We supply robots to university and company teams that enter road races for humanoids. We need a running bipedal humanoid robot that a team can race, transport and repair itself.

1. Volume is 50 a year. A small machine shop with two fitters builds them. There is no money for moulds or dies.
2. Build cost should be near €45,000 each.
3. Our gait controller is finished and fixed. It expects three axes at each hip, one at the knee, two at the ankle, three at the shoulder and one at the elbow. Hip to knee is 400 mm, knee to ankle 430 mm.
4. Peak torque and top speed: hip axes 220 N m and 23 rad/s; knee 360 N m and 14 rad/s; ankle pitch 50 N m and roll 40 N m, both 9 rad/s; shoulder pitch and roll 75 N m and 9 rad/s; upper-arm turn and elbow 25 N m and 20 rad/s.
5. The knee moves from -15 to 130 degrees, ankle pitch from -50 to 30, ankle roll 25 each way.
6. Mass is at most 55 kg ready to run. Each hand must carry 1 kg.
7. It travels upright, arms hanging, in crates with 1,950 mm clear height and 600 mm clear width.
8. One charge gives at least 20 minutes of running. One person changes the battery at the roadside without removing covers.
9. It runs on roads in sun, dust and light rain. Worn treads must come off without disturbing a joint.
10. A radio stop and a stop on the robot must each cut motor power, even if one power switch has welded shut. The computers stay on.
11. It carries our lidar (106 mm across, 68 mm high), with a free view over at least 240 degrees, and our satellite receiver (130 mm across), under open sky.

The designer's answer:

**What a stride asks of the legs**

I take a landing on one foot at three times body weight. My mass tally passes 60 kg early, so I use 64 kg with both hands loaded: 64 x 9.81 x 3 = 1.9 kN. With that force passing through the hip and the ankle, the knee's 360 N m holds an arm of 360 / 1.9 = 190 mm, which is a knee bent about 54 degrees. Whether the finished controller ever lands deeper has to be asked of the buyer.

Twenty axes at six torque levels could mean many kinds of drive. The cost aim and two fitters say otherwise, so I use one pattern in three sizes: eight large, four medium, eight small. Each has a frameless motor, a two-stage planetary set, a crossed roller output bearing and its own driver board, and can be tested alone. Strain-wave gears would be shorter, but they cost more and take landing shocks on a thin flexing cup.

With gears passing an assumed 94%, the large motor's 12.7 N m gives 12.7 x 20 x 0.94 = 239 N m at the hips. The knee gets the same motor with a ratio of 30.25, for 361 N m. The medium drive gives 3.3 x 25 x 0.94 = 78 N m and the small one 1.35 x 20 x 0.94 = 25.4 N m.

**Keeping mass out of the swing**

The hip goes roll, yaw, pitch. With pitch first, the other two drives would swing with the thigh at every stride. This way the roll drives sit behind the pelvis, 140 mm apart for flanges of 125 mm. The yaw drive hangs in a cradle, and the pitch drive lies in a barrel below. The leg's plane is 62 mm outside the roll axis, so a landing asks 1.9 kN x 0.062 m = 118 N m of roll, inside the 220. The cradle also has a ball bearing in the pelvis front, so the roll drive doesn't carry it as a cantilever.

A knee drive on the knee axis would be simplest. Its bought motor, gears and bearing alone weigh 1.37 kg, and at 400 mm from the hip they add 0.22 kg m² to the swing. At 145 mm they add 0.03. So the drive goes up into the thigh and works the knee through a 40 mm crank, a 255 mm link and an equal lever on the shin. A belt on wheels of that radius would have to pull 9 kN, more than I'd ask of one that fits between knee cheeks 40 mm apart.

For the ankle, a drive per axis means 50 and 40 N m, so two medium drives with 627 g of bought innards each. Two small ones, at 242 g each, can share both axes. They sit 80 and 151 mm below the knee and work two rods on 56 mm cranks: together for pitch, against each other for roll. The cranks stand 10 degrees up at rest, which centres the pitch range on 40 degrees either way. At those ends a rod carries 25.4 / (0.056 x cos 40) = 592 N. Roll swings one crank further; I allow 50 degrees, as beyond that its rod nears a drive's guard, and there it carries 706 N. The longer one, a 12 mm tube with a 6 mm bore, 350 mm between balls, buckles at about 5.3 kN.

**Eighteen kilonewtons in the knee link**

The crank stands square to the link at 60 degrees of knee bend. There 360 N m is 9 kN; at 0 and 120 degrees it is 18 kN. A longer crank would ease this, but its tip already reaches 54.5 mm in a thigh with 57 mm of room.

The link is 7075, and its shank lies ahead of the line between its eyes so that it clears the knee axle at full bend. That costs bending. On a section of 16.5 x 16 mm, 6.25 mm off the line, 18 kN gives 68 MPa of pull plus 155 MPa of bending, 223 MPa in all, where 7075-T6 yields at about 500. The eyes run on full-complement needle bushes rated 25 kN static, on hardened 15 mm pins held at both ends. The crank is a fork with a second bearing in the inner thigh; otherwise the whole pull would tilt the drive's output bearing.

**Torso, battery and cables**

The battery is a drawer under the chest: 48 cells, 57.6 V, 15 Ah. Two guide pins find it before its plug does, and two dog-point screws lock it. Three turns back free it, and it comes out forwards by its handle. Above it, two side frames, a bulkhead and a deck carry the electronics, the shoulders and the sensor mast.

Supply and data run from drive to drive in five chains: legs, arms and the roll pair. Outside cables would be snagged or pinched at every stride, so most joints pass theirs through hollow drive shafts, and the knee through its axle. Loops remain at the hips and between the ankle drives.

Two contactors in series feed the motors. The radio stop and the button each have a contact in both coil circuits, so one welded contactor still leaves the other to open.

**Fifty a year without moulds**

Most of the loaded leg and hip pieces are milled or turned from 7075. The torso frame is 6061, which is cheaper and strong enough there. Flat sheets are laser-cut. Most covers are printed in ASA, which stands sun and needs no tool; they are open shells or flat plates, with bosses where screws pass. Many pieces serve both sides, among them the cradle, the crank and the bay side. Milled pockets have corners that a normal end mill can reach.

The fitters build and test the drives first. They bolt the roll drives to the pelvis back, then add the cradles and the pelvis front. Each lower leg is pinned on the bench, laid into the outer thigh and closed with the inner one, so no pin is pressed against a drive's bearing. Torso frame, mast, arms, cables and covers follow. For service, a drive comes off its link by its ring of screws once its output is free; at the hip, that means pitch first, then yaw, then roll. The sole is bonded to a plate held by four screws from below.

**Against the brief**

Four changes called for below aren't in the model that follows yet, and hold up its release: the motors' new windings with their boards, the cut in mass, more roll torque at the ankles, and the missing hoods and seals. The hand straps and the winch frame aren't drawn yet either.

- Tooling: met; no piece we make needs a mould or die. Volume: to be tested, as 50 robots mean 1,000 drives a year for two fitters.
- Cost: not costed. The single drive pattern, planetary gears, shared pieces and printed covers serve it. Before release, a priced parts list with shop and fitting hours must be set against the €45,000.
- Axes and leg lengths: met, 20 axes, 400 and 430 mm.
- Hip and shoulder torque: 239 and 78 N m by calculation, enough only if the gears pass 87% and 91%, so to be tested. Upper-arm turn and elbow reach 25.4 N m only if the gears pass their 94%; to be tested.
- Knee torque: 361 N m from 0 to 120 degrees, with almost no margin on the gear loss, so to be tested. Missed at the ends: 360 N m at -15 degrees would pull 35 kN. Holding the link to 18 kN leaves 186 N m there and 246 N m at 130. The knee's driver board sets that limit, by the crank angle that it reads. A question to the buyer: does the gait need more there?
- Ankle torque: pitch reaches 50.8 N m on the same gear loss, to be tested; roll reaches 44 N m with the foot level, though not both at once. The roll axis tilts with the foot, so at -50 degrees of pitch roll has 592 x 0.095 x cos 50 = 36 N m; missed there. For 40 N m the rods must stand 106 mm apart, not 95, which hangs on the gear loss too and costs some pitch at full roll. But the inner rod's end would then strike the other thigh when the hip rolls inward, so room between the legs, or a stronger ankle drive, has still to be worked out.
- Speeds: missed, except at the ankles, as the battery runs down. The hip motor must reach 23 x 20 = 460 rad/s, or 4,400 rpm. It gives 12.7 N m at 83 A rms, so its own voltage there peaks at 12.7 / 83 x 460 x 0.816 = 57 V, and the 57.6 V battery leaves hardly any torque at top speed. The arm motors reach 55 V. All need fewer turns, set for a nearly empty battery, and boards that carry the higher current; the turns and the currents have still to be worked out.
- Ranges: met by layout for each axis alone. Full ankle roll leaves only about -38 to 16 degrees of ankle pitch before a crank passes its 50 degrees; the buyer must say if the gait needs more. With one hip at rest, the other may roll inward only 15 degrees before the legs meet.
- Mass: missed. Torso 18.5 kg, legs 17.15 each, arms 4.5 each and wires 0.5 make about 62 kg. I keep 55 kg as the race-trim figure to work down to. That takes over 7 kg, first out of the legs' milled pieces and drive housings, with their strength worked out anew; whether they can spare so much is still to be shown.
- Hand load: met by the drives. At a straight arm's reach of about 0.6 m, 1 kg asks 6 N m of the shoulder. The arm's own 4.5 kg, even if centred at the elbow, ask 12, which makes 18 of the rated 24. The hands are fixed and can't grip, so two hook-and-loop straps are to come with the robot and hold the load to the palms; that and the two screws at each end of the forearm are to be tested.
- Crate: met, 1,761 mm high and about 510 mm wide. The arms must hang 5 degrees outward, or the hands would meet the thighs.
- Running time: 15 Ah at an estimated mean of 35 A is 26 minutes; to be tested.
- Battery change: to be tested. Locks and handle are reached without removing covers, but the robot folds without power, so a wheeled frame with a hand winch is to come with it, for one person to hang it from its lifting eyes.
- Weather: to be tested. Outputs have lip seals and the roll drives a cover, but nine vent slots in the back shell face the power board. So a rain hood printed on the shell covers them, open only below, and the board is lacquered. The ten slots behind the battery, the thirteen in the chest pod's air scoop and the back fan's grille still need hoods, and the link's open needle bushes need seals.
- Treads: met, four screws a foot.
- Stops: circuit as asked, to be tested. The computers' converters aren't behind the contactors, so they stay on. There are no brakes, which saves mass, so a stopped robot folds; whether the buyer can race with that is still open. Its driver boards short the motor windings when power goes, on a charge that they store, so that it sinks slowly; that is to be tested standing and running. If it drops too hard, hips and knees need brakes.
- Lidar: met for level beams, about 294 degrees free outside the mast's rails, though ahead, beams steeper than about 13 degrees down meet the chest pod's hood. If the buyer's lidar looks lower, the mast must rise. The receiver sits on top, under open sky.

The link's eyes, with 4 mm walls round their bushes, are what I'd put through a fatigue test first. At 18 kN they carry 141 MPa before notch and press fit, so their life must be worked out before release. The ball bearing in the pelvis front comes next: a landing puts 1.0 kN on it, and full pitch and yaw torque add 220 / 0.18 = 1.2 kN each, upward and sideways. Together that is up to 2.5 kN, a little over the static rating of about 2.3 kN usual for a 6804. So it is a 6904, 20x37x9, usually rated at about 3.7 kN.

design.py (build123d, millimetres) builds the pieces and their assembly, and ends with product, the parts list, where each made piece names the folder of its shop programs. Its other words: bodies: what moves as one, the first standing still; joins: how the copies of a body hold; joints: a tree, each at 0 in the pose drawn; loops: pins that close a linkage; couples: gears, screws, belts and cables; order: each copy with the way it comes from, and how far; show: about six seconds of the product at work; yearly: how many are made in a year; spec: the ratings, loads, sizes and flows of such a product; drives: what moves each axis; tools: tool points with their payload; balances: it walks, flies, swims or balances; harnesses: wires and cables with their ends, holds and runs, cut to length. Part 1 of 4:

FILE: design.py
"""Running humanoid, race build: twenty planetary drives, link-driven knees, two-rod ankles, sensor mast."""
import math
from bisect import bisect
from collections import defaultdict
from contextlib import contextmanager
from dataclasses import dataclass, replace
from functools import cache
from itertools import accumulate

from build123d import *


# ---- Skeleton: X forward, Y left, Z up from the top of the pelvis. Limb sizes are those of the left side.
ROLL_Y, ROLL_Z = 70, -75
HIP_Z, LEG_Y = -205, 132
THIGH, SHIN = 400, 430
SHOULDER_Y, SHOULDER_Z, SHOULDER_RISE = 182, 385, 15
UPPER_ARM, FOREARM = 270, 235
ELBOW_AHEAD, FOREARM_BEHIND = 12, 10

PELVIS_HEIGHT = 980.5
POSE = {
    "hip roll": (-1, -2), "hip yaw": (3, 2), "hip pitch": (-63, 7), "knee": (117, 43), "ankle pitch": (-8, -32), "ankle roll": (0, 0),
    "shoulder pitch": (30, -32), "shoulder roll": (32, 12), "shoulder yaw": (0, 0), "elbow": (-22, -88),
}
# The ranges are the controller's, which also keeps the limbs apart: with one hip at rest, the other rolls inward only 15 degrees.
RANGE = {
    "hip roll": (-25, 25), "hip yaw": (-25, 25), "hip pitch": (-100, 90), "knee": (-15, 130), "ankle pitch": (-50, 30), "ankle roll": (-25, 25),
    "shoulder pitch": (-164, 164), "shoulder roll": (-19, 178), "shoulder yaw": (-74, 255), "elbow": (-150, 60),
}

# ---- Fits and threads
PRESS, LIGHT_PRESS, CLOSE_SLIP, SLIP, EASY, PRINT_GAP = 0.03, 0.02, 0.02, 0.04, 0.15, 0.3
PITCH = {2: 0.4, 2.5: 0.45, 3: 0.5, 4: 0.7, 5: 0.8, 6: 1, 8: 1.25}
CLEAR = {2: 2.4, 2.5: 2.9, 3: 3.4, 4: 4.5, 5: 5.5, 6: 6.6}
CAP_HEAD = {2: 3.8, 2.5: 4.5, 3: 5.5, 4: 7, 5: 8.5, 6: 10}  # ISO 4762
CAP_KEY = {2: 1.5, 2.5: 2, 3: 2.5, 4: 3, 5: 4, 6: 5}
BUTTON_HEAD = {2.5: (4.7, 1.4, 1.5), 3: (5.7, 1.65, 2), 4: (7.6, 2.2, 2.5)}  # ISO 7380: across, high, key
COUNTERBORE = {2: 4.3, 2.5: 5.1, 3: 6.2, 4: 7.8, 5: 9.5, 6: 11}
TAPPING_PILOT, LEAD_IN, PIN_LEAD_IN = 2.3, 0.5, 0.3
CUT, KEEP = Mode.SUBTRACT, Mode.INTERSECT
HANGING, STANDING = (Align.CENTER, Align.CENTER, Align.MAX), (Align.CENTER, Align.CENTER, Align.MIN)
OVER = Rot(180, 0, 0)


# ======== Sketches and features ========
def polar(r, angle, centre=(0, 0)):
    return centre[0] + r * math.cos(math.radians(angle)), centre[1] + r * math.sin(math.radians(angle))


def grid(us, vs):
    return [(u, v) for u in us for v in vs]


def both(v):
    return -v, v


def disc(d, *centres):
    with BuildSketch() as s:
        with Locations(*(centres or [(0, 0)])):
            Circle(d / 2)
    return s.sketch


def plate(u0, u1, v0, v1, r=0):
    with BuildSketch() as s:
        with Locations(((u0 + u1) / 2, (v0 + v1) / 2)):
            RectangleRounded(abs(u1 - u0), abs(v1 - v0), r) if r else Rectangle(abs(u1 - u0), abs(v1 - v0))
    return s.sketch


def figure(points, r=0):
    """A polygon with its corners rounded."""
    if sum(a[0] * b[1] - a[1] * b[0] for a, b in zip(points, points[1:] + points[:1])) < 0:
        points = points[::-1]
    with BuildSketch() as s:
        Polygon(*points, align=None)
        if r:
            fillet(s.vertices(), r)
    return s.sketch


def belt(*wheels):
    """The outline of a belt laid anticlockwise round circles (u, v, r); one of negative radius presses on it from outside."""
    spans = []
    for (u0, v0, r0), (u1, v1, r1) in zip(wheels, wheels[1:] + wheels[:1]):
        way = math.degrees(math.atan2(v1 - v0, u1 - u0) - math.acos((r0 - r1) / math.hypot(u1 - u0, v1 - v0)))
        spans.append((way, polar(r0, way, (u0, v0)), polar(r1, way, (u1, v1))))
    with BuildSketch() as s:
        with BuildLine():
            for (u, v, r), before, after in zip(wheels, spans[-1:] + spans, spans):
                wrap = (after[0] - before[0]) % 360 - 360 * (r < 0)
                ThreePointArc(before[2], polar(r, before[0] + wrap / 2, (u, v)), after[1])
                Line(after[1], after[2])
        make_face()
    return s.sketch


def slot(a, b, width):
    return belt((*a, width / 2), (*b, width / 2))


def grille(centre, radii, width, count, web):
    """Rings of curved vent slots."""
    with BuildSketch() as s:
        for r in radii:
            half = 180 / count - math.degrees((web + width) / 2 / r)
            for k in range(count):
                middle = (k + 0.5) * 360 / count
                SlotArc(Edge.make_three_point_arc(*(polar(r, middle + a, centre) for a in (-half, 0, half))), width)
    return s.sketch


def milled_round(pocket, bosses, d, r):
    """A pocket that leaves bosses of diameter d standing, with the corners that a cutter of radius r makes."""
    with BuildSketch() as s:
        add(pocket)
        add(disc(d, *bosses), mode=CUT)
        offset(amount=-r)
        offset(amount=r)
    return s.sketch


def slab(sketch, axis, a, b, mode=Mode.ADD, at=Location()):
    """Extrudes a sketch along an axis from a to b. It is drawn in (y, z), (x, z) or (x, y)."""
    low, high = sorted((a, b))
    plane = {"x": Plane.YZ.offset(low), "y": Plane.XZ.offset(-high), "z": Plane.XY.offset(low)}[axis]
    place = at * plane.location
    return extrude(place * sketch, high - low, dir=Plane(place).z_dir, mode=mode)


def half_section(points):
    """A lathe profile of (diameter, z); a third number chamfers that corner."""
    corners, out = [Vector(p[0] / 2, p[1]) for p in points], []
    for k, (p, c) in enumerate(zip(points, corners)):
        out += [c + (n - c).normalized() * p[2] for n in (corners[k - 1], corners[(k + 1) % len(points)])] if len(p) > 2 else [c]
    return Plane.XZ * figure([(p.X, p.Y) for p in out])


def turned(*points, mode=Mode.ADD):
    return revolve(half_section(points), Axis.Z, mode=mode)


def seats(way, level, points):
    """Places on a face that looks along way ("+x" to "-z"), each with its Z out of the face."""
    sign, k = int(way[0] + "1"), "xyz".index(way[1])
    normal = [sign * (i == k) for i in range(3)]
    return [Plane((*p[:k], level, *p[k:]), (0, 0, 1) if k == 0 else (1, 0, 0), normal).location for p in points]


def seat(way, level, point=(0, 0), clock=0):
    return seats(way, level, [point])[0] * Rot(0, 0, clock)


def circle_of(place, d, angles):
    return [place * Pos(*polar(d / 2, a)) for a in angles]


def raised(places, by):
    return [p * Pos(0, 0, by) for p in places]


def holes(places, d, depth):
    with Locations(*places):
        Cylinder(d / 2, depth, align=HANGING, mode=CUT)


def lead_in(places, d, size=LEAD_IN):
    with Locations(*places):
        Cone(d / 2, d / 2 + size, size, align=HANGING, mode=CUT)


def fitted(places, d, depth, lead=LEAD_IN):
    """A bore that takes a pin, a bearing or a pilot."""
    holes(places, d, depth)
    lead_in(places, d, lead)


def tapped(places, size, depth, through=False):
    """A blind thread is drilled three pitches deeper."""
    holes(places, size, depth)
    if not through:
        holes(places, size - PITCH[size], depth + 3 * PITCH[size])


def screw_holes(places, size, grip, sunk=0):
    """Clearance holes under the heads' seats, and counterbores above them."""
    holes(places, CLEAR[size], grip)
    if sunk:
        holes(raised(places, sunk), COUNTERBORE[size], sunk)


def rim(part, axis, level):
    """The outer edges of the flat faces at that level."""
    return [e for f in part.faces().filter_by(axis) if abs(f.center().dot(axis.direction) - level) < 0.01 for e in f.outer_wire().edges()]


def other_hand(left):
    with BuildPart() as p:
        add(mirror(left, Plane.XZ, mode=Mode.PRIVATE))
    return p.part


# ======== Sculpted bodies ========
def section(x, y0, y1, z0, z1, n):
    """The outline across X at x. n: 2 an ellipse, 3 full, 6 nearly square."""
    y, z, edges = (y0 + y1) / 2, (z0 + z1) / 2, []
    for high in (z1 - z, z0 - z):
        turns = [k * math.pi / 400 for k in range(401)]
        rise = [math.sin(t) ** (2 / n) if 0 < k < 400 else 0 for k, t in enumerate(turns)]
        fine = [Vector(x, y + (y1 - y) * math.copysign(abs(math.cos(t)) ** (2 / n), math.cos(t)), z + high * r) for t, r in zip(turns, rise)]
        run = [0, *accumulate((b - a).length for a, b in zip(fine, fine[1:]))]
        spots = [(bisect(run, s := run[-1] * k / 12) - 1, s) for k in range(1, 12)]
        points = [fine[0], *(fine[i] + (fine[i + 1] - fine[i]) * ((s - run[i]) / (run[i + 1] - run[i])) for i, s in spots), fine[-1]]
        ways = [Vector(0, 0, way * high).normalized() * (run[-1] / 12) for way in (1, -1)]
        edges.append(Edge.make_spline(points, ways, parameters=list(range(13)), scale=False))
    return Wire(edges)


def dome(row, depth):
    """Rows that close an end over that depth."""
    x, y0, y1, z0, z1, n = row
    y, z = (y0 + y1) / 2, (z0 + z1) / 2
    return [(x + depth * (1 - math.sqrt(1 - f * f)), y + (y0 - y) * f, y + (y1 - y) * f, z + (z0 - z) * f, z + (z1 - z) * f, n)
            for f in (0.2, 0.3, 0.4, 0.5, 0.6, 0.7, 0.8, 0.87, 0.93, 0.97, 0.99, 1)]


def even(rows):
    """Rows at even steps, on curves that pass through the given ones and never overshoot them."""
    steps = [math.hypot(b[0] - a[0], max(abs(v - u) for u, v in zip(a[1:5], b[1:5]))) for a, b in zip(rows, rows[1:])]
    rates = [[(v - u) / h for u, v in zip(a, b)] for a, b, h in zip(rows, rows[1:], steps)]
    slopes = [rates[0], *([2 * p * q / (p + q) if p * q > 0 else 0 for p, q in zip(a, b)] for a, b in zip(rates, rates[1:])), rates[-1]]
    out, count = [], min(max(round(sum(steps) / 15), 20), 40)
    for i in range(count):
        s, k = i * sum(steps) / (count - 1), 0
        while k < len(steps) - 1 and s > steps[k]:
            s, k = s - steps[k], k + 1
        t, h = s / steps[k], steps[k]
        out.append([(1 + 2 * t) * (1 - t) ** 2 * a + t * (1 - t) ** 2 * h * p + t * t * (3 - 2 * t) * b + t * t * (t - 1) * h * q
                    for a, b, p, q in zip(rows[k], rows[k + 1], slopes[k], slopes[k + 1])])
    return out


def sculpted(rows, start=0, end=0, at=Plane.XY):
    """A smooth solid along X through rows (x, y0, y1, z0, z1, n); start and end are the depths of its domed ends."""
    rows = (dome(rows[0], start) if start else rows[:1]) + rows[1:-1] + (dome(rows[-1], -end)[::-1] if end else rows[-1:])
    return Solid.make_loft([at * section(*r) for r in even(rows)])


UPWARD = Plane((0, 0, 0), (0, 0, 1), (0, 1, 0))  # rows read (z, x0, x1, y0, y1, n)


# ======== Standard parts ========
def make_cap_screw(size, length):
    with BuildPart() as p:
        turned((0, -length), (size, -length, 0.1 * size), (size, 0), (CAP_HEAD[size], 0), (CAP_HEAD[size], size, 0.1 * size), (0, size))
        with BuildSketch(Plane.XY.offset(size)):
            RegularPolygon(CAP_KEY[size] / 2, 6, major_radius=False)
        extrude(amount=-0.55 * size, mode=CUT)
    return p.part


def make_button_screw(size, length):
    d, height, key = BUTTON_HEAD[size]
    with BuildPart() as p:
        turned((0, -length), (size, -length, 0.1 * size), (size, 0), (d, 0), (d, 0.15 * height), (0.91 * d, 0.4 * height), (0.45 * d, height), (0, height))
        with BuildSketch(Plane.XY.offset(height)):
            RegularPolygon(key / 2, 6, major_radius=False)
        extrude(amount=-height * 2 / 3, mode=CUT)
    return p.part


def make_tapping_screw(length):
    with BuildPart() as p:
        turned((0, -length), (0.6, -length), (2.9, 2.3 - length), (2.9, 0), (5.5, 0), (5.5, 1.4), (3.6, 2.4), (0, 2.4))
        for turn in (0, 90):
            slab(plate(-1.4, 1.4, -0.35, 0.35), "z", 1.1, 2.4, CUT, Rot(0, 0, turn))
    return p.part


def make_ring(bore, d, width):
    """Bearing rings, seals, ring magnets and bushes."""
    with BuildPart() as p:
        turned((bore, 0), (d, 0), (d, width), (bore, width))
    return p.part


def make_dowel(d, length):
    with BuildPart() as p:
        turned((0, 0), (d, 0, 0.1 * d), (d, length, 0.1 * d), (0, length))
    return p.part


def make_nut(bore, flats, height):
    with BuildPart() as p:
        with BuildSketch():
            RegularPolygon(flats / 2, 6, major_radius=False)
            Circle(bore / 2, mode=CUT)
        extrude(amount=height)
    return p.part


BEARINGS = {  # bore, over the inner ring, outside, width
    "6801": (12, 14.9, 21, 5), "6802": (15, 17.9, 24, 5), "6803": (17, 19.9, 26, 5), "6904": (20, 25.6, 37, 9), "6001": (12, 17.2, 28, 8),
    "CRBS808": (80, 87, 96, 8), "CRBS608": (60, 67, 76, 8), "CRBT405": (40, 44.5, 51, 5),
}
LINK_BUSH, KNEE_BUSH, CRANK_BEARING, CRANK_RACE, THRUST_WASHER = (15, 21, 16), (20, 26, 12), (35, 45, 13), (30, 35, 13), (20, 36, 1.5)  # bore, outside, width
TIE_MOUNT, ANCHOR_SCREW = (10, 3), Pos(-8, 0, 2)


def anchor_holes(places, depth, through=False):
    """For the screws of cable tie anchors."""
    tapped([place * Pos(ANCHOR_SCREW.position.X, 0) for place in places], 3, depth, through)


def make_inner_ring(number):
    bore, land, _, width = BEARINGS[number]
    with BuildPart() as p:
        turned((bore, 0, 0.3), (land, 0), (land, width), (bore, width, 0.3))
    return p.part


def make_outer_ring(number):
    """With the rolling elements and their shields."""
    _, land, d, width = BEARINGS[number]
    shield = (land + 2 * d) / 3
    with BuildPart() as p:
        turned((land + 0.1, 0.3), (shield, 0.3), (shield, 0), (d, 0, 0.3), (d, width, 0.3), (shield, width), (shield, width - 0.3), (land + 0.1, width - 0.3))
    return p.part


# ======== Drives: the output face is z = 0, the drive lies below it, its sockets are toward +X ========
BOARD, PIN_PROUD = 1.6, 3
PIN_ANGLES, COVER_ANGLES, RETAINER_ANGLES, PHASE_ANGLES = (60, 180, 300), (60, 180, 300), (0, 180), (90, 180, 270)


@dataclass(frozen=True)
class Drive:
    """Diameters, and depths behind the output face."""
    size: str
    d: float
    length: float
    flange: float
    pilot: float
    face: float  # front of the mounting flange
    back: float  # its rear
    bolt: float
    bolt_length: float
    bolts: int
    bolt_circle: float
    dowel_angles: tuple  # two dowels on the bolt circle take the torque into the link
    out_screw: float
    out_angles: tuple
    out_circle: float
    pin: float
    clamp: tuple  # the screws that draw flange and carrier together across the output bearing's inner ring
    clamp_circle: float
    clamp_angles: tuple
    keeper: tuple  # the retainer's own screws
    seal: tuple
    nose: float  # front of the output bearing
    bearing: str
    gear_d: float
    gear_length: float
    ring_pitch: float
    stages: tuple
    wall: float  # the bearing plate, and the winding heads
    rotor_bearing: str
    sun_seat: float
    stator: float
    stack: float
    rotor: tuple
    sleeve: float
    lead: float
    board_gap: float  # behind the winding heads
    cover_floor: float
    grams: tuple  # stator, rotor, gear ring, carrier, sun, output bearing
    gears: str

    split = property(lambda s: s.nose + 1)
    gear_front = property(lambda s: s.nose + BEARINGS[s.bearing][3])
    gear_rear = property(lambda s: s.gear_front + 0.5 + s.gear_length)
    core = property(lambda s: s.gear_rear + 2 * s.wall + 0.5)
    motor_rear = property(lambda s: s.core + s.stack + s.wall)
    board = property(lambda s: s.motor_rear + s.board_gap)
    rotor_shoulder = property(lambda s: s.gear_rear + 2 * BEARINGS[s.rotor_bearing][3] + BEARING_GAP)
    rotor_disc = property(lambda s: s.board - READING_GAP - CODE_DISC_T)
    rotor_seat = property(lambda s: BEARINGS[s.rotor_bearing][1] - 0.4)
    joint = property(lambda s: s.board + 3)
    recess = property(lambda s: s.d - 1.8)
    cover_circle = property(lambda s: s.d - 5.2)
    cover_seat = property(lambda s: s.board + 4)
    lead_circle = property(lambda s: s.stator - 7)
    bolt_angles = property(lambda s: [(k + 0.5) * 360 / s.bolts for k in range(s.bolts)])
    dowel = property(lambda s: (s.bolt, s.bolt_length - 2))
    dowel_in = property(lambda s: s.dowel[1] - s.back + s.face + 0.5)
    ratio = property(lambda s: s.stages[0] * s.stages[1])


LARGE = Drive("Large", d=107, length=74, flange=125, pilot=96, face=3, back=12.5, bolt=4, bolt_length=16, bolts=8, bolt_circle=116, dowel_angles=(135, 315),
              out_screw=6, out_angles=(30, 90, 150, 210, 270, 330), out_circle=56, pin=6, clamp=(4, 16), clamp_circle=68, clamp_angles=(15, 105, 135, 225, 255, 345),
              keeper=(3, 6), seal=(84, 92, 4), nose=7.5, bearing="CRBS808", gear_d=93, gear_length=19, ring_pitch=87, stages=(4, 5), wall=2.5, rotor_bearing="6803", sun_seat=15,
              stator=98, stack=23, rotor=(70, 78), sleeve=12, lead=3, board_gap=1, cover_floor=2, grams=(490, 230, 125, 380, 22, 122), gears="Hip")
KNEE = replace(LARGE, stages=(5.5, 5.5), grams=(490, 230, 125, 400, 6, 122), gears="Knee")
MEDIUM = Drive("Medium", d=80, length=62, flange=96, pilot=76, face=2.5, back=10.5, bolt=3, bolt_length=14, bolts=6, bolt_circle=88, dowel_angles=(120, 240),
               out_screw=4, out_angles=(30, 90, 150, 210, 270, 330), out_circle=44, pin=4, clamp=(3, 16), clamp_circle=50, clamp_angles=(0, 120, 240),
               keeper=(2.5, 5), seal=(64, 72, 3), nose=6.5, bearing="CRBS608", gear_d=73, gear_length=16, ring_pitch=68, stages=(5, 5), wall=2.5, rotor_bearing="6802", sun_seat=13,
               stator=70, stack=14, rotor=(45, 52), sleeve=10, lead=1.2, board_gap=2.5, cover_floor=1.3, grams=(185, 85, 68, 190, 5, 94), gears="Medium")
SMALL = Drive("Small", d=58, length=50, flange=70, pilot=52, face=2, back=8.5, bolt=2.5, bolt_length=12, bolts=4, bolt_circle=64, dowel_angles=(90, 270),
              out_screw=4, out_angles=(0, 120, 240), out_circle=28, pin=3, clamp=(3, 10), clamp_circle=31, clamp_angles=(30, 150, 270),
              keeper=(2, 4), seal=(43, 49, 2.5), nose=5, bearing="CRBT405", gear_d=49, gear_length=12, ring_pitch=45, stages=(4, 5), wall=2, rotor_bearing="6801", sun_seat=10.5,
              stator=48, stack=12, rotor=(29, 35), sleeve=8, lead=1.2, board_gap=2.5, cover_floor=1.3, grams=(82, 40, 27, 63, 3, 27), gears="Small")
BEARING_GAP, ROTOR_COLLAR, SLEEVE_WALL = 1, 2, 1
NIP = 0.1  # left open beside each ring of the output bearing, so that the screws clamp a ring that is 0.075 under its width
# Each encoder is a nonius disc with 32 and 31 pole pairs and its iC-MU chip: the rotor's in front of the board, the output's behind it.
CODE_DISC, CODE_DISC_T, CODE_TRACKS, READING_GAP = 29, 1.5, 22.5, 1.3  # the gap is the chip's 0.9 and 0.4 of air
# Mouths of the large board's sockets: two XT60 for the supply, two JST GH for the bus, a Micro-Fit for the fused branch to the ankle
SUPPLY_SOCKETS, BUS_SOCKETS, BRANCH_SOCKET = [(43, 14), (43, -14)], [(36, 27.5), (36, -27.5)], (43, 0)
SOCKETS_HALF, SOCKETS_PROUD = 32.5, 6  # with the branch plug's latch, behind the cover
REAR_SOCKETS = [(20, 5.7), (20, -5.7)]  # the smaller boards' two upright Micro-Fit sockets
BRIDGE_R, TRANSISTOR_T, HEAT_PAD = 35, 2.3, (10, 22)  # the large board's half bridges give their heat to the cover
COVER_TIES = seats("-z", -LARGE.length, grid([8], both(32)))


def front_bolts(s, at):
    """Places on the front of the mounting flange, looking the way the output does."""
    return circle_of(at * Pos(0, 0, -s.face), s.bolt_circle, s.bolt_angles)


def rear_bolts(s, at):
    return circle_of(at * Pos(0, 0, -s.back) * OVER, s.bolt_circle, s.bolt_angles)


def output_screws(s, at, grip):
    return circle_of(at * Pos(0, 0, grip), s.out_circle, s.out_angles)


def clamp_seats(s):
    return circle_of(Pos(0, 0, -s.clamp[0] - 0.5), s.clamp_circle, s.clamp_angles)


def carrier_posts(s):
    return circle_of(Pos(0, 0, -s.gear_front), s.clamp_circle, s.clamp_angles)


def dowel_places(s, at, rear_first=True):
    """On the face of the link that the flange lies against, looking at the flange."""
    places = circle_of(at * Pos(0, 0, -s.back if rear_first else -s.face), s.bolt_circle, s.dowel_angles)
    return places if rear_first else [p * OVER for p in places]


def dowel_seats(s, places, depth=None):
    fitted(places, s.bolt - LIGHT_PRESS, depth or s.dowel_in + 2, PIN_LEAD_IN)


def flange_dowel_holes(s):
    """They suit the links of both sides."""
    holes(circle_of(Location(), s.bolt_circle, sorted({way * a % 360 for a in s.dowel_angles for way in both(1)})), s.bolt + 0.03, s.back)


def drive_bore(s, at, depth):
    """The seat of a drive that goes in rear first."""
    fitted([at * Pos(0, 0, -s.back)], s.d + EASY, depth)
    tapped(raised(front_bolts(s, at), s.face - s.back), s.bolt, s.bolt_length - s.back + s.face + 1.5)
    dowel_seats(s, dowel_places(s, at))


def output_holes(s, at, grip, sunk=0, cable=0):
    """What a link needs to sit on a drive's output: screw holes, holes for the three pins, a way for the cable."""
    screw_holes(output_screws(s, at, grip), s.out_screw, grip, sunk)
    fitted(circle_of(at * OVER, s.out_circle, PIN_ANGLES), s.pin + 0.03, PIN_PROUD + 1, PIN_LEAD_IN)
    if cable:
        holes([at * OVER], s.sleeve + 1, cable)


def make_housing(s):
    seat_d, lip = BEARINGS[s.bearing][2] - 0.01, min(s.gear_d, s.stator) - 2
    gears, stator, step = s.gear_d - PRESS, s.stator + SLIP, s.gear_rear + s.wall
    with BuildPart() as p:
        turned((seat_d, -s.split, 0.3), (s.flange, -s.split, 0.3), (s.flange, -s.back, 0.3), (s.d, -s.back), (s.d, -s.joint, 0.3),
               (s.recess, -s.joint), (s.recess, -s.board), (stator, -s.board, 0.3), (stator, -s.core), (lip, -s.core), (lip, -step),
               (gears, -step), (gears, -s.gear_front, 0.3), (seat_d, -s.gear_front))
        screw_holes(rear_bolts(s, Location()), s.bolt, s.back - s.split)
        flange_dowel_holes(s)
        tapped(circle_of(Pos(0, 0, -s.split), s.bolt_circle, RETAINER_ANGLES), s.keeper[0], s.back - s.split, through=True)
        tapped(circle_of(Pos(0, 0, -s.board) * OVER, s.cover_circle, COVER_ANGLES), 2, 5)
        if s.size == "Large":
            slab(plate(BUS_SOCKETS[0][0], s.d, *both(SOCKETS_HALF)), "z", -s.joint, -s.board - 1, CUT)  # under the plugs
    return p.part


def keeper_seats(s):
    return circle_of(Pos(0, 0, -s.face - s.keeper[0] - 0.2), s.bolt_circle, RETAINER_ANGLES)


def make_retainer(s):
    """Clamps the output bearing's outer ring, carries the seal, and centres the drive by its pilot."""
    _, land, seat_d, _ = BEARINGS[s.bearing]
    lip, seal, floor, rear = land + 1.5, s.seal[1] - PRESS, 0.5 + s.seal[2], s.split - NIP
    with BuildPart() as p:
        turned((seal, -0.5, 0.3), (s.pilot, -0.5, 0.5), (s.pilot, -s.face), (s.flange, -s.face, 0.4), (s.flange, -rear, 0.3),
               (seat_d + SLIP, -rear, 0.2), (seat_d + SLIP, -s.nose), (lip, -s.nose), (lip, -floor), (seal, -floor))
        screw_holes(front_bolts(s, Location()), s.bolt, s.split)
        flange_dowel_holes(s)
        screw_holes(keeper_seats(s), s.keeper[0], s.split, s.keeper[0] + 0.2)
    return p.part


def make_output_flange(s):
    bore, rear = BEARINGS[s.bearing][0] + LIGHT_PRESS, s.gear_front - NIP
    with BuildPart() as p:
        turned((s.sleeve + SLIP, 0, 0.3), (s.seal[0], 0, 0.4), (s.seal[0], -s.nose), (bore, -s.nose), (bore, -rear, 0.5), (s.sleeve + SLIP, -rear))
        screw_holes(clamp_seats(s), s.clamp[0], s.gear_front, s.clamp[0] + 0.5)
        tapped(output_screws(s, Location(), 0), s.out_screw, s.gear_front, through=True)
        holes(circle_of(Location(), s.out_circle, PIN_ANGLES), s.pin - LIGHT_PRESS, s.gear_front)
    return p.part


def make_bearing_plate(s):
    """The wall between gears and motor; its boss carries both rotor bearings. The front one is pressed in; the rear one slides in with the rotor."""
    _, _, outside, width = BEARINGS[s.rotor_bearing]
    d, rear, boss, end = outside - LIGHT_PRESS, outside + CLOSE_SLIP, outside + 3, 2 * width + BEARING_GAP
    with BuildPart() as p:
        turned((d, 0, 0.3), (s.gear_d, 0), (s.gear_d, -s.wall, 0.3), (boss, -s.wall), (boss, -end, 0.3), (rear, -end, 0.3),
               (rear, width - end), (d - 2, width - end), (d - 2, -width), (d, -width))
    return p.part


def sun_width(s):
    return round(s.gear_length * 0.3)


def make_rotor_shaft(s):
    """The rotor's hub is pressed against its collar; the spigot behind the collar centres the code disc."""
    journal, bore, nose, hub = BEARINGS[s.rotor_bearing][0] + 0.01, s.sleeve + 0.6, s.sun_seat + PRESS, s.rotor_seat + PRESS
    tip, stop, collar, spigot, end = sun_width(s) - s.gear_rear, ROTOR_COLLAR - s.rotor_disc, s.rotor_seat + 5, s.sleeve + 3, -s.rotor_disc - CODE_DISC_T
    with BuildPart() as p:
        turned((bore, tip), (nose, tip, 0.3), (nose, -s.gear_rear), (journal, -s.gear_rear, 0.3), (journal, -s.rotor_shoulder), (hub, -s.rotor_shoulder, 0.3),
               (hub, stop), (collar, stop), (collar, -s.rotor_disc), (spigot, -s.rotor_disc), (spigot, end, 0.3), (bore, end))
    return p.part


def make_sleeve(s):
    """Turns with the output: it guards the cable and carries the output's code disc. Both mouths are countersunk and tumbled smooth."""
    bore = s.sleeve - 2 * SLEEVE_WALL
    with BuildPart() as p:
        turned((bore, 0, LEAD_IN), (s.sleeve, 0), (s.sleeve, -s.length), (bore, -s.length, LEAD_IN))
    return p.part


def cover_seats(s):
    return circle_of(Pos(0, 0, -s.cover_seat) * OVER, s.cover_circle, COVER_ANGLES)


def make_drive_cover(s):
    """Its spigot clamps the rim of the lacquered driver board. The sockets fill its window, and are sealed in with silicone."""
    front, room, floor = -s.board - BOARD, s.d - 9.4, s.cover_floor - s.length
    with BuildPart() as p:
        turned((room, front), (s.recess - EASY, front), (s.recess - EASY, -s.joint), (s.d, -s.joint), (s.d, -s.length, 0.4),
               (s.sleeve + 0.6, -s.length), (s.sleeve + 0.6, floor), (room, floor))
        screw_holes(cover_seats(s), 2, s.length)
        for a in COVER_ANGLES:
            slab(slot(polar(s.cover_circle / 2 + 0.4, a), polar(s.d, a), 5.2), "z", -s.length, -s.cover_seat, CUT)
        if s.size == "Large":
            (x, y), mouth = SUPPLY_SOCKETS[0], BUS_SOCKETS[0][0]
            half = [(x - 14, y - 8.5), (x - 19.5, y - 8.5), (x - 19.5, y + 8.5), (mouth - 7, y + 8.5), (mouth - 7, SOCKETS_HALF), (s.d, SOCKETS_HALF)]
            slab(figure(half + [(u, -v) for u, v in half[::-1]], 2.2), "z", -s.length, front, CUT)
            anchor_holes(COVER_TIES, s.cover_floor, through=True)
        else:
            x, y = REAR_SOCKETS[0]
            slab(plate(x - 5, x + 5, *both(y + 5.8), 1.6), "z", -s.length, front, CUT)
    return p.part


def make_heat_pad():
    """As squeezed between a half bridge and the cover."""
    with BuildPart() as p:
        Box(*HEAT_PAD, LARGE.length - LARGE.cover_floor - LARGE.board - BOARD - TRANSISTOR_T, align=STANDING)
    return p.part


def driver_outline(s):
    with BuildSketch() as sketch:
        Circle(s.recess / 2 - 0.2)
        Circle(s.sleeve / 2 + 0.5, mode=CUT)
        for a in COVER_ANGLES:
            add(slot(polar(s.cover_circle / 2, a), polar(s.d, a), 2.6), mode=CUT)
    return sketch.sketch


def make_driver_board(s):
    with BuildPart() as p:
        slab(driver_outline(s), "z", 0, BOARD)
        holes(circle_of(Pos(0, 0, BOARD), s.lead_circle, PHASE_ANGLES), s.lead + 0.2, BOARD)
        if s.size == "Large":
            holes([Pos(BRANCH_SOCKET[0] - 4.7, 0, BOARD)], 3, BOARD)  # the branch socket's peg
    return p.part


def make_stator(s):
    """Frameless stator, from its core's front face back: toothed core, twelve coils, three stiff phase leads."""
    bore, heads = s.rotor[1] + 0.8, min(s.gear_d, s.stator) - 3
    with BuildPart() as p:
        turned((bore + 1, -s.wall), (heads, -s.wall), (heads, 0), (s.stator, 0, 0.3), (s.stator, s.stack), (s.stator - 3, s.stack),
               (s.stator - 3, s.stack + s.wall), (bore + 1, s.stack + s.wall), (bore + 1, s.stack), (bore, s.stack), (bore, 0), (bore + 1, 0))
        with PolarLocations(bore / 2, 12):
            Box((heads - bore) * 0.7, 1.5, 4 * s.stack, mode=CUT)
        with Locations(*circle_of(Pos(0, 0, s.stack), s.lead_circle, PHASE_ANGLES)):
            Cylinder(s.lead / 2, s.board + BOARD + 0.8 - s.core - s.stack, align=STANDING)
    return p.part


def make_rotor(s):
    """Magnet ring, web and hub, from the core's front face back."""
    (bore, d), hub = s.rotor, s.rotor_seat + 4
    front, rear = s.rotor_shoulder + 0.5 - s.core, s.rotor_disc - ROTOR_COLLAR - s.core
    with BuildPart() as p:
        turned((bore, 0), (d, 0), (d, s.stack), (bore, s.stack), (bore, front + 3), (hub, front + 3), (hub, rear), (s.rotor_seat, rear, 0.3),
               (s.rotor_seat, front), (hub, front), (hub, front + 1), (bore, front + 1))
    return p.part


def make_sun(s):
    land, pitch = BEARINGS[s.rotor_bearing][1] - 0.4, s.ring_pitch / (s.stages[0] - 1)
    with BuildPart() as p:
        turned((s.sun_seat, 0, 0.3), (land, 0), (land, 0.6), (pitch, 0.6), (pitch, sun_width(s)), (s.sun_seat, sun_width(s)))
    return p.part


def post_length(s):
    return s.gear_rear - s.gear_front - sun_width(s) - 3


def make_carrier(s):
    """Both carriers with their planets and the second sun, drawn at their pitch circles, the three output pins, and tapped posts between the planets."""
    first = sun_width(s) + 0.5 - s.gear_rear
    second, web = first + 1.5, -s.gear_front - 2
    planets = [sum(s.clamp_angles[:2]) / 2 + a for a in (0, 120, 240)]
    with BuildPart() as p:
        slab(disc(s.seal[0] - 0.5), "z", web, -s.gear_front)
        slab(disc(s.ring_pitch * 0.8), "z", first, second)
        slab(disc(s.ring_pitch / (s.stages[1] - 1) - 0.4), "z", second, web)
        for ratio, z0, z1 in ((s.stages[0], 0.6 - s.gear_rear, first), (s.stages[1], second, web)):
            sun = s.ring_pitch / (ratio - 1)
            slab(disc((s.ring_pitch - sun) / 2 - 0.4, *(polar((s.ring_pitch + sun) / 4, a) for a in planets)), "z", z0, z1)
        with Locations(*circle_of(Pos(0, 0, web), s.out_circle, PIN_ANGLES)):
            add(make_dowel(s.pin, PIN_PROUD - web))
        with Locations(*carrier_posts(s)):
            Cylinder(0.9 * s.clamp[0], post_length(s), align=HANGING)
        holes(carrier_posts(s), s.clamp[0], post_length(s))
        holes([Location()], s.sleeve + 0.6, s.length)
    return p.part


# ======== Pelvis and hips ========
BASE_X, BASE_Y, PELVIS_TOP, PELVIS_WALL = 90, 100, 10, 12
WALL_X = BASE_X - PELVIS_WALL
YAW_Z, PITCH_FACE = -125, 20
ROLL_DRIVE = seat("+x", LARGE.face - BASE_X, (ROLL_Y, ROLL_Z), clock=45)
PELVIS_DOWELS = grid(both(BASE_X - PELVIS_WALL / 2), both(62))
ROLL_COVER_SCREWS, ROLL_TIE = seats("-x", -BASE_X - 4, grid([0], (ROLL_Z, -122))), seat("-x", -BASE_X, (0, -16))
PELVIS_SCREWS = seats("+z", -5.5, grid(both(BASE_X - PELVIS_WALL / 2), (-78, -28, 28, 78)))
BAY_HEIGHT, BAY_WALL, BAY_SCREW_X = 107, 13, (-62, 0, 62)
BAY_FOOT_SCREWS = seats("-z", 4.5 - PELVIS_TOP, grid(BAY_SCREW_X, both(BASE_Y - BAY_WALL / 2)))
DOCK_X = -70
DOCK_SCREWS = seats("-z", 4.5 - PELVIS_TOP, grid([DOCK_X], both(15)))


def both_roll_drives(places):
    """Places of the left roll drive and their mirror images, on the back of the pelvis."""
    return seats("-x", -BASE_X, [(y, h.position.Z) for h in places for y in both(h.position.Y)])


def make_pelvis_top():
    with BuildPart() as p:
        slab(plate(*both(BASE_X), *both(BASE_Y), 4), "z", -PELVIS_TOP, 0)
        for s in both(1):
            slab(plate(-74, -22, 28 * s, 78 * s, 8), "z", -PELVIS_TOP, 0, CUT)  # the leg cable's way
            slab(plate(8, 66, 14 * s, 78 * s, 8), "z", -PELVIS_TOP, 0, CUT)
        screw_holes(PELVIS_SCREWS, 5, PELVIS_TOP, 5.5)
        screw_holes(BAY_FOOT_SCREWS + DOCK_SCREWS, 4, PELVIS_TOP, 4.5)
        fitted(seats("-z", -PELVIS_TOP, PELVIS_DOWELS), 4.03, PELVIS_TOP, PIN_LEAD_IN)
    return p.part


def make_pelvis_back():
    with BuildPart() as p:
        slab(slot((-ROLL_Y, ROLL_Z), (ROLL_Y, ROLL_Z), LARGE.flange + 1), "x", -BASE_X, -WALL_X)
        slab(figure([(-96, -PELVIS_TOP), (96, -PELVIS_TOP), (122, -40), (-122, -40)]), "x", -BASE_X, -WALL_X)
        fitted(both_roll_drives([ROLL_DRIVE]), LARGE.pilot + SLIP, PELVIS_WALL)
        tapped(both_roll_drives(rear_bolts(LARGE, ROLL_DRIVE)) + raised(ROLL_COVER_SCREWS, -4), LARGE.bolt, PELVIS_WALL, through=True)
        dowel_seats(LARGE, both_roll_drives(dowel_places(LARGE, ROLL_DRIVE)), PELVIS_WALL)
        dowel_seats(LARGE, seats("+z", -PELVIS_TOP, PELVIS_DOWELS[:2]), 9)
        anchor_holes([ROLL_TIE], PELVIS_WALL, through=True)
        tapped(raised(PELVIS_SCREWS[:4], -4.5), 5, 9)
    return p.part


def make_pelvis_front():
    d, width = BEARINGS["6904"][2:]
    with BuildPart() as p:
        slab(belt((88, 10, 10), (-88, 10, 10), (-62, -84, 36), (0, -84, -20), (62, -84, 36)), "x", WALL_X, BASE_X)
        chamfer(rim(p, Axis.X, BASE_X), 2)
        slab(plate(-120, 120, -PELVIS_TOP, 30), "x", WALL_X, BASE_X, CUT)
        inside = seats("-x", WALL_X, grid(both(ROLL_Y), [ROLL_Z]))
        fitted(inside, d - LIGHT_PRESS, width)
        holes(inside, d - 4, width + 1)
        slab(plate(-84, 84, -50, -28, 8), "x", BASE_X - 3, BASE_X, CUT)
        slab(plate(-90, 90, -52, -26, 8), "x", WALL_X, WALL_X + 6, CUT)
        tapped(raised(PELVIS_SCREWS[4:], -4.5), 5, 9)
        dowel_seats(LARGE, seats("+z", -PELVIS_TOP, PELVIS_DOWELS[2:]), 9)
    return p.part


ROLL_COVER_WALL, ROLL_COVER_FRONT = 3, -122
ROLL_COVER_REAR = LARGE.face - BASE_X - LARGE.length - SOCKETS_PROUD - ROLL_COVER_WALL


def roll_cover_body(wall=0):
    r = LARGE.d / 2 + 0.5 + ROLL_COVER_WALL
    wheels = (ROLL_Y, ROLL_Z, r), (40, -34, 30), (-40, -34, 30), (-ROLL_Y, ROLL_Z, r)
    with BuildPart() as p:
        slab(belt(*[(y, z, radius - wall) for y, z, radius in wheels]), "x", ROLL_COVER_REAR + wall, ROLL_COVER_FRONT)
        fillet(rim(p, Axis.X, ROLL_COVER_REAR + wall), 11 - wall)
    return p.part


def make_roll_cover():
    """Keeps rain and knocks off the roll drives' boards and plugs. It is open to the front, and drains below."""
    with BuildPart() as p:
        add(roll_cover_body())
        ribs = [(s * y, z) for a in (50, 0, -50) for y, z in [polar(LARGE.d / 2 + ROLL_COVER_WALL, a, (ROLL_Y, ROLL_Z))] for s in both(1)]
        slab(disc(7, *ribs), "x", ROLL_COVER_REAR + 12, ROLL_COVER_FRONT)
        add(roll_cover_body(ROLL_COVER_WALL), mode=CUT)
        posts = disc(13.5, *[(0, h.position.Z) for h in ROLL_COVER_SCREWS])
        add(slab(posts + plate(-1.5, 1.5, ROLL_Z - LARGE.d, ROLL_Z), "x", ROLL_COVER_REAR, ROLL_COVER_FRONT, Mode.PRIVATE) & roll_cover_body(1))
        slab(posts, "x", ROLL_COVER_FRONT, -BASE_X)
        screw_holes(ROLL_COVER_SCREWS, 4, 4, 90)
        for y in both(20):
            slab(slot((ROLL_COVER_REAR + 14, y), (ROLL_COVER_FRONT - 10, y), 4), "z", -140, -120, CUT)  # drains
    return p.part


# The cradle's origin is where the roll and yaw axes cross.
CRADLE_ROLL = seat("+x", LARGE.face - BASE_X)
YAW_DRIVE = seat("-z", YAW_Z - ROLL_Z, clock=45)
CRADLE_GRIP, CRADLE_FRONT, CRADLE_TOP, TRUNNION_D, TRUNNION_IN = 21, 72, 9, 14, 13


def make_hip_cradle():
    bottom, rear = YAW_Z - ROLL_Z + LARGE.back, LARGE.face - BASE_X
    with BuildPart() as p:
        slab(belt((CRADLE_FRONT - 34, 27, 34), (-57, 43, 18), (-57, -43, 18), (CRADLE_FRONT - 34, -27, 34)), "z", bottom, CRADLE_TOP)
        slab(plate(-36, 36, -36, 36, 16), "x", rear, rear + CRADLE_GRIP)
        slab(plate(58, CRADLE_FRONT, -14, 14), "z", CRADLE_TOP, 14)
        drive_bore(LARGE, YAW_DRIVE, 60)
        slab(plate(rear + CRADLE_GRIP, 0, -48, 48, 10.5), "z", -30.5, CRADLE_TOP, CUT)  # room for the screw heads
        output_holes(LARGE, CRADLE_ROLL, CRADLE_GRIP)
        holes([h for h in output_screws(LARGE, CRADLE_ROLL, CRADLE_FRONT - rear) if h.position.Z < CRADLE_TOP], 9, 32)  # driver access
        fitted([seat("+x", CRADLE_FRONT)], TRUNNION_D, 20)
    return p.part


def make_trunnion():
    bore, land, _, width = BEARINGS["6904"]
    collar = WALL_X - CRADLE_FRONT
    with BuildPart() as p:
        turned((0, -TRUNNION_IN), (TRUNNION_D + PRESS, -TRUNNION_IN, 0.8), (TRUNNION_D + PRESS, 0), (land - 0.8, 0), (land - 0.8, collar),
               (bore + 0.01, collar), (bore + 0.01, collar + width, 0.8), (0, collar + width))
    return p.part


# The barrel's origin is where the yaw and pitch axes cross.
BARREL_YAW = seat("-z", YAW_Z - HIP_Z)
PITCH_DRIVE = seat("+y", LEG_Y - ROLL_Y + PITCH_FACE, clock=90)
BARREL_IN, BARREL_OUT, BARREL_GRIP = -38, LEG_Y - ROLL_Y + PITCH_FACE - LARGE.back, 14
BARREL = ((0, 0, 65), (32, YAW_Z - HIP_Z - 12, 12), (-32, YAW_Z - HIP_Z - 12, 12))
BARREL_CAP_SCREWS = seats("-y", BARREL_IN - 3, [(0, 73), polar(61, 215), polar(61, 325)])


@cache
def make_hip_barrel():
    top = YAW_Z - HIP_Z
    with BuildPart() as p:
        slab(belt(*BARREL), "y", BARREL_IN, BARREL_OUT)
        room = belt((0, 0, 61.5), (32, top - BARREL_GRIP - 11, 11), (-32, top - BARREL_GRIP - 11, 11))
        slab(milled_round(room, [(h.position.X, h.position.Z) for h in BARREL_CAP_SCREWS[1:]], 8, 10.5), "y", BARREL_IN, BARREL_OUT - 14, CUT)
        drive_bore(LARGE, PITCH_DRIVE, 40)
        slab(plate(-33, 33, -33.5, 33.5, 8), "z", -70, -40, CUT)  # for the plugs and the driver
        output_holes(LARGE, BARREL_YAW, BARREL_GRIP, cable=BARREL_GRIP)
        tapped(raised(BARREL_CAP_SCREWS, -3), 3, 4)
    return p.part


def make_barrel_cap():
    """Lies flat, with the barrel's top toward +X."""
    with BuildPart() as p:
        slab(belt(*[(z, -x, r) for x, z, r in BARREL]), "z", 0, 3)
        turned((0, 3), (112, 3), (100, 6), (0, 6))
        slab(grille((0, 0), (22, 32, 42), 4, 6, 5), "z", 0, 6, CUT)
        screw_holes([Pos(h.position.Z, h.position.X, 3) for h in BARREL_CAP_SCREWS], 3, 3)
    return p.part


# ======== Thigh: the origin is on the pitch axis, in the plane of the leg ========
KNEE_DRIVE_Z, CRANK, LEVER_ANGLE = -145, 40, 30
LINK = THIGH + KNEE_DRIVE_Z
THIGH_OUT, THIGH_FLOOR, CHEEK_OUT, THIGH_WALL = 58, 28, 32, 4
SLOPE = (-224, -318)
THIGH_HIP = seat("+y", PITCH_FACE)
KNEE_DRIVE = seat("-y", THIGH_FLOOR - LARGE.face, (0, KNEE_DRIVE_Z), clock=135)
THIGH_LOWER = ((-108, -312, -100), (0, -THIGH, 28), (-5, -335, 62), (-483, -190, 560))
THIGH_SCREWS = seats("-y", 9 - CHEEK_OUT, [(-39, -106), (-39, -184), (-2.5, -300), (62, -292), (69, -236), (70, -150)])
THIGH_DOWELS = [(-55, -145), (65.5, -268)]
HIP_COVER_D, HIP_COVER_T, HIP_COVER_ANGLES = 138, 2, (45, 135, 225, 315)
KNEE_COVER_EARS = [polar(71, a, (0, KNEE_DRIVE_Z)) for a in (72, 280)]
KNEE_CAP, KNEE_CAP_CIRCLE, KNEE_CAP_ANGLES, CRANK_BEARING_Y = 49, 43, (0, 120, 240), -17
HIP_COVER = seat("+y", THIGH_OUT)
KNEE_COVER = seat("+y", THIGH_OUT, (0, KNEE_DRIVE_Z), clock=-135)
GROOVE_ANGLE = 62
KNEE_GROOVE = [polar(r, GROOVE_ANGLE, (0, -THIGH)) for r in (74, 54)]
GROOVE_TIE = polar(34, GROOVE_ANGLE, (0, -THIGH))
KNEE_FACES = seat("+y", CHEEK_OUT, (0, -THIGH), 180 - GROOVE_ANGLE), seat("-y", -CHEEK_OUT, (0, -THIGH))
HIP_TIE, THIGH_TIE = seat("+y", THIGH_FLOOR, polar(56, 238), 122), seat("-y", PITCH_FACE, (27, -296), 108)


def knee_seat(face):
    fitted([face], KNEE_BUSH[1] - PRESS, CHEEK_OUT - PITCH_FACE)

@cache
def make_outer_thigh():
    with BuildPart() as p:
        slab(belt((0, 0, 72), (0, KNEE_DRIVE_Z, 69), *THIGH_LOWER), "y", PITCH_FACE, THIGH_OUT)
        slab(belt((THIGH_OUT + 10, 100, 10), (THIGH_OUT - 60, SLOPE[0], -60), (CHEEK_OUT + 120, SLOPE[1] - 20, 120), (CHEEK_OUT + 10, -500, 10), (400, -500, 10), (400, 100, 10)), "x", -100, 100, CUT)
        skin = [f for f in p.faces() if f.normal_at().Y > 0.5]
        fillet([e for f in skin for e in f.edges() if sum(e in g.edges() for g in skin) == 1], 3)
        slab(milled_round(disc(134), [polar(HIP_COVER_D / 2 - 4, a) for a in HIP_COVER_ANGLES], 9, 10.5), "y", THIGH_FLOOR, THIGH_OUT, CUT)
        slab(disc(22, *[polar(51, a) for a in (0, 68, 112, 180)]), "y", PITCH_FACE, THIGH_FLOOR, CUT)  # air to the drive
        output_holes(LARGE, THIGH_HIP, THIGH_FLOOR - PITCH_FACE, cable=THIGH_FLOOR - PITCH_FACE)
        lead_in([seat("+y", THIGH_FLOOR)], LARGE.sleeve + 1, 0.8)
        well = seat("+y", THIGH_OUT, (0, KNEE_DRIVE_Z))
        holes([well], LARGE.flange + 1, THIGH_OUT - THIGH_FLOOR)
        fitted(raised([well], THIGH_FLOOR - THIGH_OUT), LARGE.pilot + SLIP, THIGH_FLOOR)
        tapped(raised(rear_bolts(LARGE, KNEE_DRIVE), LARGE.face - LARGE.back), LARGE.bolt, THIGH_FLOOR - PITCH_FACE, through=True)
        dowel_seats(LARGE, dowel_places(LARGE, KNEE_DRIVE, rear_first=False), THIGH_FLOOR - PITCH_FACE)
        # truss
        slab(figure([(33, -72), (66, -42), (66, -104)], 5.5), "y", PITCH_FACE, THIGH_OUT, CUT)
        for corners in ([(64, -182), (61, -250), (18, -224)], [(10, -228), (58, -257), (14, -272)], [(57, -265), (52, -318), (14, -279)]):
            slab(figure(corners, 5.5), "y", PITCH_FACE + 3, THIGH_OUT, CUT)
        for k in range(4):
            z, (root, tip) = -112 - 22 * k, (33, 54) if k % 2 else (53, 32)
            slab(figure([(root, z + 17), (root, z - 17), (tip, z)], 3.5), "x", 55, 90, CUT)
        slab(slot((43, -14), (43, 14), 12), "x", 55, 90, CUT)
        # cable ways
        slab(figure([(-12, -50), (-34, -42), (-42, -54), (-65, -54), (-64, -120), (-12, -100)], 5.5), "y", THIGH_FLOOR, THIGH_OUT, CUT)
        slab(slot((-16, -198), (-7, -224), 10.5), "y", THIGH_FLOOR, THIGH_OUT, CUT)
        slab(slot((-7, -224), (0, -243), 10.5), "y", PITCH_FACE, THIGH_OUT, CUT)
        # the groove that leads the ankle cable into the knee cap
        slab(slot(KNEE_GROOVE[0], (0, -THIGH), 6.5), "y", CHEEK_OUT - 1.5, CHEEK_OUT + 1, CUT)
        slab(slot(*KNEE_GROOVE, 6.5), "y", PITCH_FACE, THIGH_OUT, CUT)
        holes([seat("-y", PITCH_FACE, GROOVE_TIE)], 14, 5)  # a bridge for the cable tie
        holes(seats("-y", PITCH_FACE, [polar(r, GROOVE_ANGLE + 90, GROOVE_TIE) for r in both(5.3)]), 2.8, CHEEK_OUT - PITCH_FACE)
        knee_seat(KNEE_FACES[0])
        tapped(circle_of(KNEE_FACES[0], KNEE_CAP_CIRCLE, KNEE_CAP_ANGLES), 2.5, 6)
        anchor_holes([HIP_TIE], THIGH_FLOOR - PITCH_FACE, through=True)
        anchor_holes([THIGH_TIE], 7)
        tapped(raised(THIGH_SCREWS[:2], -43), 4, THIGH_FLOOR - PITCH_FACE, through=True)
        tapped(raised(THIGH_SCREWS[2:], -43), 4, 8.2)
        dowel_seats(LARGE, seats("-y", PITCH_FACE, THIGH_DOWELS), THIGH_FLOOR - PITCH_FACE)
        tapped(circle_of(HIP_COVER, HIP_COVER_D - 8, HIP_COVER_ANGLES) + seats("+y", THIGH_OUT, KNEE_COVER_EARS), 3, 7)
    return p.part


def inner_thigh_outline(inset=0):
    return belt(*[(x, z, r - inset) for x, z, r in ((40, -122, 33), (0, KNEE_DRIVE_Z, 61), (-112, -311, -104), *THIGH_LOWER[1:])])


def inner_thigh_room(*ribs):
    room = inner_thigh_outline(THIGH_WALL) - [plate(-50, 100, -345, -450), *ribs]
    return milled_round(room, [(h.position.X, h.position.Z) for h in THIGH_SCREWS] + THIGH_DOWELS, 11, 7.5)


@cache
def make_inner_thigh():
    floor, hub = THIGH_WALL - CHEEK_OUT, (0, KNEE_DRIVE_Z)
    with BuildPart() as p:
        slab(inner_thigh_outline(), "y", -CHEEK_OUT, PITCH_FACE)
        fillet(rim(p, Axis.Y, -CHEEK_OUT), 3)
        slab(inner_thigh_room(), "y", CRANK_BEARING_Y, PITCH_FACE, CUT)
        # a boss on three ribs carries the crank's second bearing
        slab(inner_thigh_room(disc(58, hub), *[slot(hub, polar(90, a, hub), 12) for a in (0, 90, 180)]), "y", floor, CRANK_BEARING_Y, CUT)
        fitted([seat("+y", CRANK_BEARING_Y, hub)], CRANK_BEARING[1] - PRESS, CRANK_BEARING[2])
        holes([seat("+y", CRANK_BEARING_Y, hub)], CRANK_BEARING[1] - 5, CRANK_BEARING[2] + 0.5)
        slab(plate(-50, 100, -318, -450), "y", -PITCH_FACE, PITCH_FACE, CUT)
        slab(grille(hub, (33, 41), 4.5, 4, 18), "y", -CHEEK_OUT, floor, CUT)
        slab(grille(hub, (17, 25), 4.5, 4, 4) + plate(-50, 90, -197, -195.4), "y", -CHEEK_OUT, 0.6 - CHEEK_OUT, CUT)
        for corners in ([(56, -205), (54, -252), (16, -260), (6, -222)], [(50, -274), (46, -310), (22, -306), (18, -280)]):
            slab(figure(corners, 6), "y", -CHEEK_OUT, floor, CUT)
        knee_seat(KNEE_FACES[1])
        screw_holes(THIGH_SCREWS, 4, 43, 9)
        fitted(seats("+y", PITCH_FACE, THIGH_DOWELS), 4.03, 7, PIN_LEAD_IN)
    return p.part


FAN, FAN_DEPTH, FAN_HOLES = 60, 15, grid(both(25), both(25))


def make_hip_cover():
    with BuildPart() as p:
        slab(disc(HIP_COVER_D), "z", 0, HIP_COVER_T)
        slab(grille((0, 0), (11, 16.5, 22, 27.5), 3, 3, 4), "z", 0, HIP_COVER_T, CUT)
        screw_holes(circle_of(Pos(0, 0, HIP_COVER_T), HIP_COVER_D - 8, HIP_COVER_ANGLES) + seats("+z", HIP_COVER_T, FAN_HOLES), 3, HIP_COVER_T)
    return p.part


def make_fan():
    with BuildPart() as p:
        slab(plate(*both(FAN / 2), *both(FAN / 2), 4), "z", -FAN_DEPTH, 0)
        holes([Location()], FAN - 3, FAN_DEPTH)
        slab(disc(26), "z", -FAN_DEPTH, -1)
        with Locations((0, 0, -FAN_DEPTH / 2)), PolarLocations(20.5, 7):
            Box(17, 11, 1, rotation=(45, 0, 0))
        holes(seats("+z", 0, FAN_HOLES), 3, FAN_DEPTH)
    return p.part


@cache
def make_knee_drive_cover():
    """Its origin is on the thigh's outer face; the plug box lies toward +X."""
    height = THIGH_FLOOR - LARGE.face + LARGE.length + SOCKETS_PROUD - THIGH_OUT + 3
    ears = [(KNEE_COVER.inverse() * Pos(x, THIGH_OUT, z)).position for x, z in KNEE_COVER_EARS]
    with BuildPart() as p:
        turned((0, 0), (131, 0), (128, height - 12), (116, height), (0, height))
        slab(plate(30, 84, *both(SOCKETS_HALF + 2.5), 9), "z", 0, height)
        turned((0, 0), (126, 0), (123, height - 13), (113, height - 2.5), (0, height - 2.5), mode=CUT)
        slab(plate(30, 81.5, *both(SOCKETS_HALF), 6.5), "z", 0, height - 2.5, CUT)
        for a in range(48, 313, 24):
            slab(plate(56, 70, -1.5, 1.5), "z", 12, height - 8, CUT, Rot(0, 0, a))
        for e in ears:
            slab(slot((e.X * 0.97, e.Y * 0.97), (e.X, e.Y), 10), "z", 0, 3)
        screw_holes([Pos(e.X, e.Y, 3) for e in ears], 3, 3)
    return p.part


# At 360 N m the link pulls 9 kN with the knee at 60 degrees, and 18 kN at 0 and 120. Static ratings: each link bush 25 kN, the knee's two bushes 39 kN,
# the crank's second bearing 28 kN. That one takes three fifths of the pull, so the drive's bearing (15 kN) gets 7 kN and no tilt.
LINK_PIN, _, LINK_WIDTH = LINK_BUSH
LINK_PIN_LENGTH, LINK_PIN_HEAD, LINK_PLAY, LINK_EYE, LINK_THROAT = 33, (18, 2), 0.3, 14.5, 27
CRANK_FACE, CRANK_GRIP, LINK_SLOT = THIGH_FLOOR - LARGE.face, 10, LINK_WIDTH / 2 + LINK_PLAY
CRANK_T, WEDGE_NOSE, WEDGE_ANGLE = CRANK_FACE - CRANK_BEARING_Y - 0.5, (8, 4), 15
KNEE_END_PLAY = 0.5  # of the shin and its two thrust washers between the thigh's cheeks
WASHER_Y, AXLE_COLLAR, AXLE_FILLET = PITCH_FACE - THRUST_WASHER[2] - KNEE_END_PLAY / 2, (24, 2), 0.5
COLLAR_FACES = WASHER_Y - AXLE_COLLAR[1], WASHER_Y - 0.2


def make_knee_crank():
    """A fork: its two cheeks carry the link's pin, and are joined by a wedge behind it that the link never reaches."""
    top, journal, pin = CRANK_FACE - CRANK_BEARING_Y, CRANK_RACE[0] + LIGHT_PRESS, Pos(CRANK, 0, CRANK_T)
    flank = [WEDGE_NOSE, polar(50, 180 - WEDGE_ANGLE, WEDGE_NOSE)]
    with BuildPart() as p:
        slab(belt((0, 0, 36), (CRANK, 0, LINK_EYE)), "z", 6, CRANK_T)
        slab(disc(72) - disc(LINK_PIN + 3, (CRANK, 0)), "z", 0, 6)
        slab(disc(CRANK_RACE[1] - 1), "z", CRANK_T, top)
        turned((0, top), (journal, top), (journal, top + CRANK_RACE[2], LEAD_IN), (0, top + CRANK_RACE[2]))
        slab(plate(-40, 60, -40, 40) - figure(flank + [(x, -y) for x, y in flank[::-1]]), "z", CRANK_FACE - LINK_SLOT, CRANK_FACE + LINK_SLOT, CUT)
        output_holes(LARGE, Location(), CRANK_GRIP, CRANK_T - CRANK_GRIP)
        holes([pin], LINK_PIN_HEAD[0] + 0.5, LINK_PIN_HEAD[1])
        fitted(raised([pin], -LINK_PIN_HEAD[1]), LINK_PIN - PRESS, CRANK_T)
    return p.part


def make_knee_link():
    """Its shank lies ahead of its eyes, so that it passes the knee axle at full bend and the crank's screws go in beside it."""
    with BuildPart() as p:
        slab(belt((0, 0, LINK_EYE), (-22, -LINK_THROAT, -20), (-22, LINK_THROAT - LINK, -20), (0, -LINK, LINK_EYE)), "y", *both(LINK_WIDTH / 2))
        fitted(seats("+y", LINK_WIDTH / 2, [(0, 0), (0, -LINK)]), LINK_BUSH[1] - PRESS, LINK_WIDTH)
    return p.part


def make_link_pin():
    """Its head stops on the cheek of the fork that it is pressed into."""
    head, high = LINK_PIN_HEAD
    with BuildPart() as p:
        turned((0, -LINK_PIN_LENGTH), (LINK_PIN, -LINK_PIN_LENGTH, 0.8), (LINK_PIN, 0), (head, 0), (head, high, 0.5), (0, high))
    return p.part


def make_knee_axle():
    """Hardened and ground, as the needles run on it. Its collar stops in the shin."""
    d, collar, (stop, top) = KNEE_BUSH[0], AXLE_COLLAR[0], COLLAR_FACES
    with BuildPart() as p:
        turned((12, -CHEEK_OUT, 2), (d, -CHEEK_OUT, 0.8), (d, stop), (collar, stop), (collar, top), (d, top), (d, CHEEK_OUT, 0.8), (12, CHEEK_OUT, 2))
        fillet([e for e in p.edges().filter_by(GeomType.CIRCLE).filter_by_position(Axis.Z, stop - 0.1, top + 0.1) if e.radius < collar / 2 - 1], AXLE_FILLET)
    return p.part


def make_knee_cap():
    """Covers the outer bush; the cable comes in by the notch and turns under its crown into the axle."""
    with BuildPart() as p:
        turned((0, 7.5), (33, 7.5), (33, 0, 0.5), (KNEE_CAP, 0), (KNEE_CAP, 3, 0.4), (37, 3), (37, 9, 1), (0, 9))
        screw_holes(circle_of(Pos(0, 0, 3), KNEE_CAP_CIRCLE, KNEE_CAP_ANGLES), 2.5, 3)
        slab(plate(-26, -12, -3.75, 3.75), "z", 0, 6.5, CUT)
    return p.part


CABLE_CAP_SCREWS, CABLE_CAP_TIE = seats("-y", -CHEEK_OUT - 1, [(10, -38), (18, -38)]), (0, -CHEEK_OUT - 5, -30)
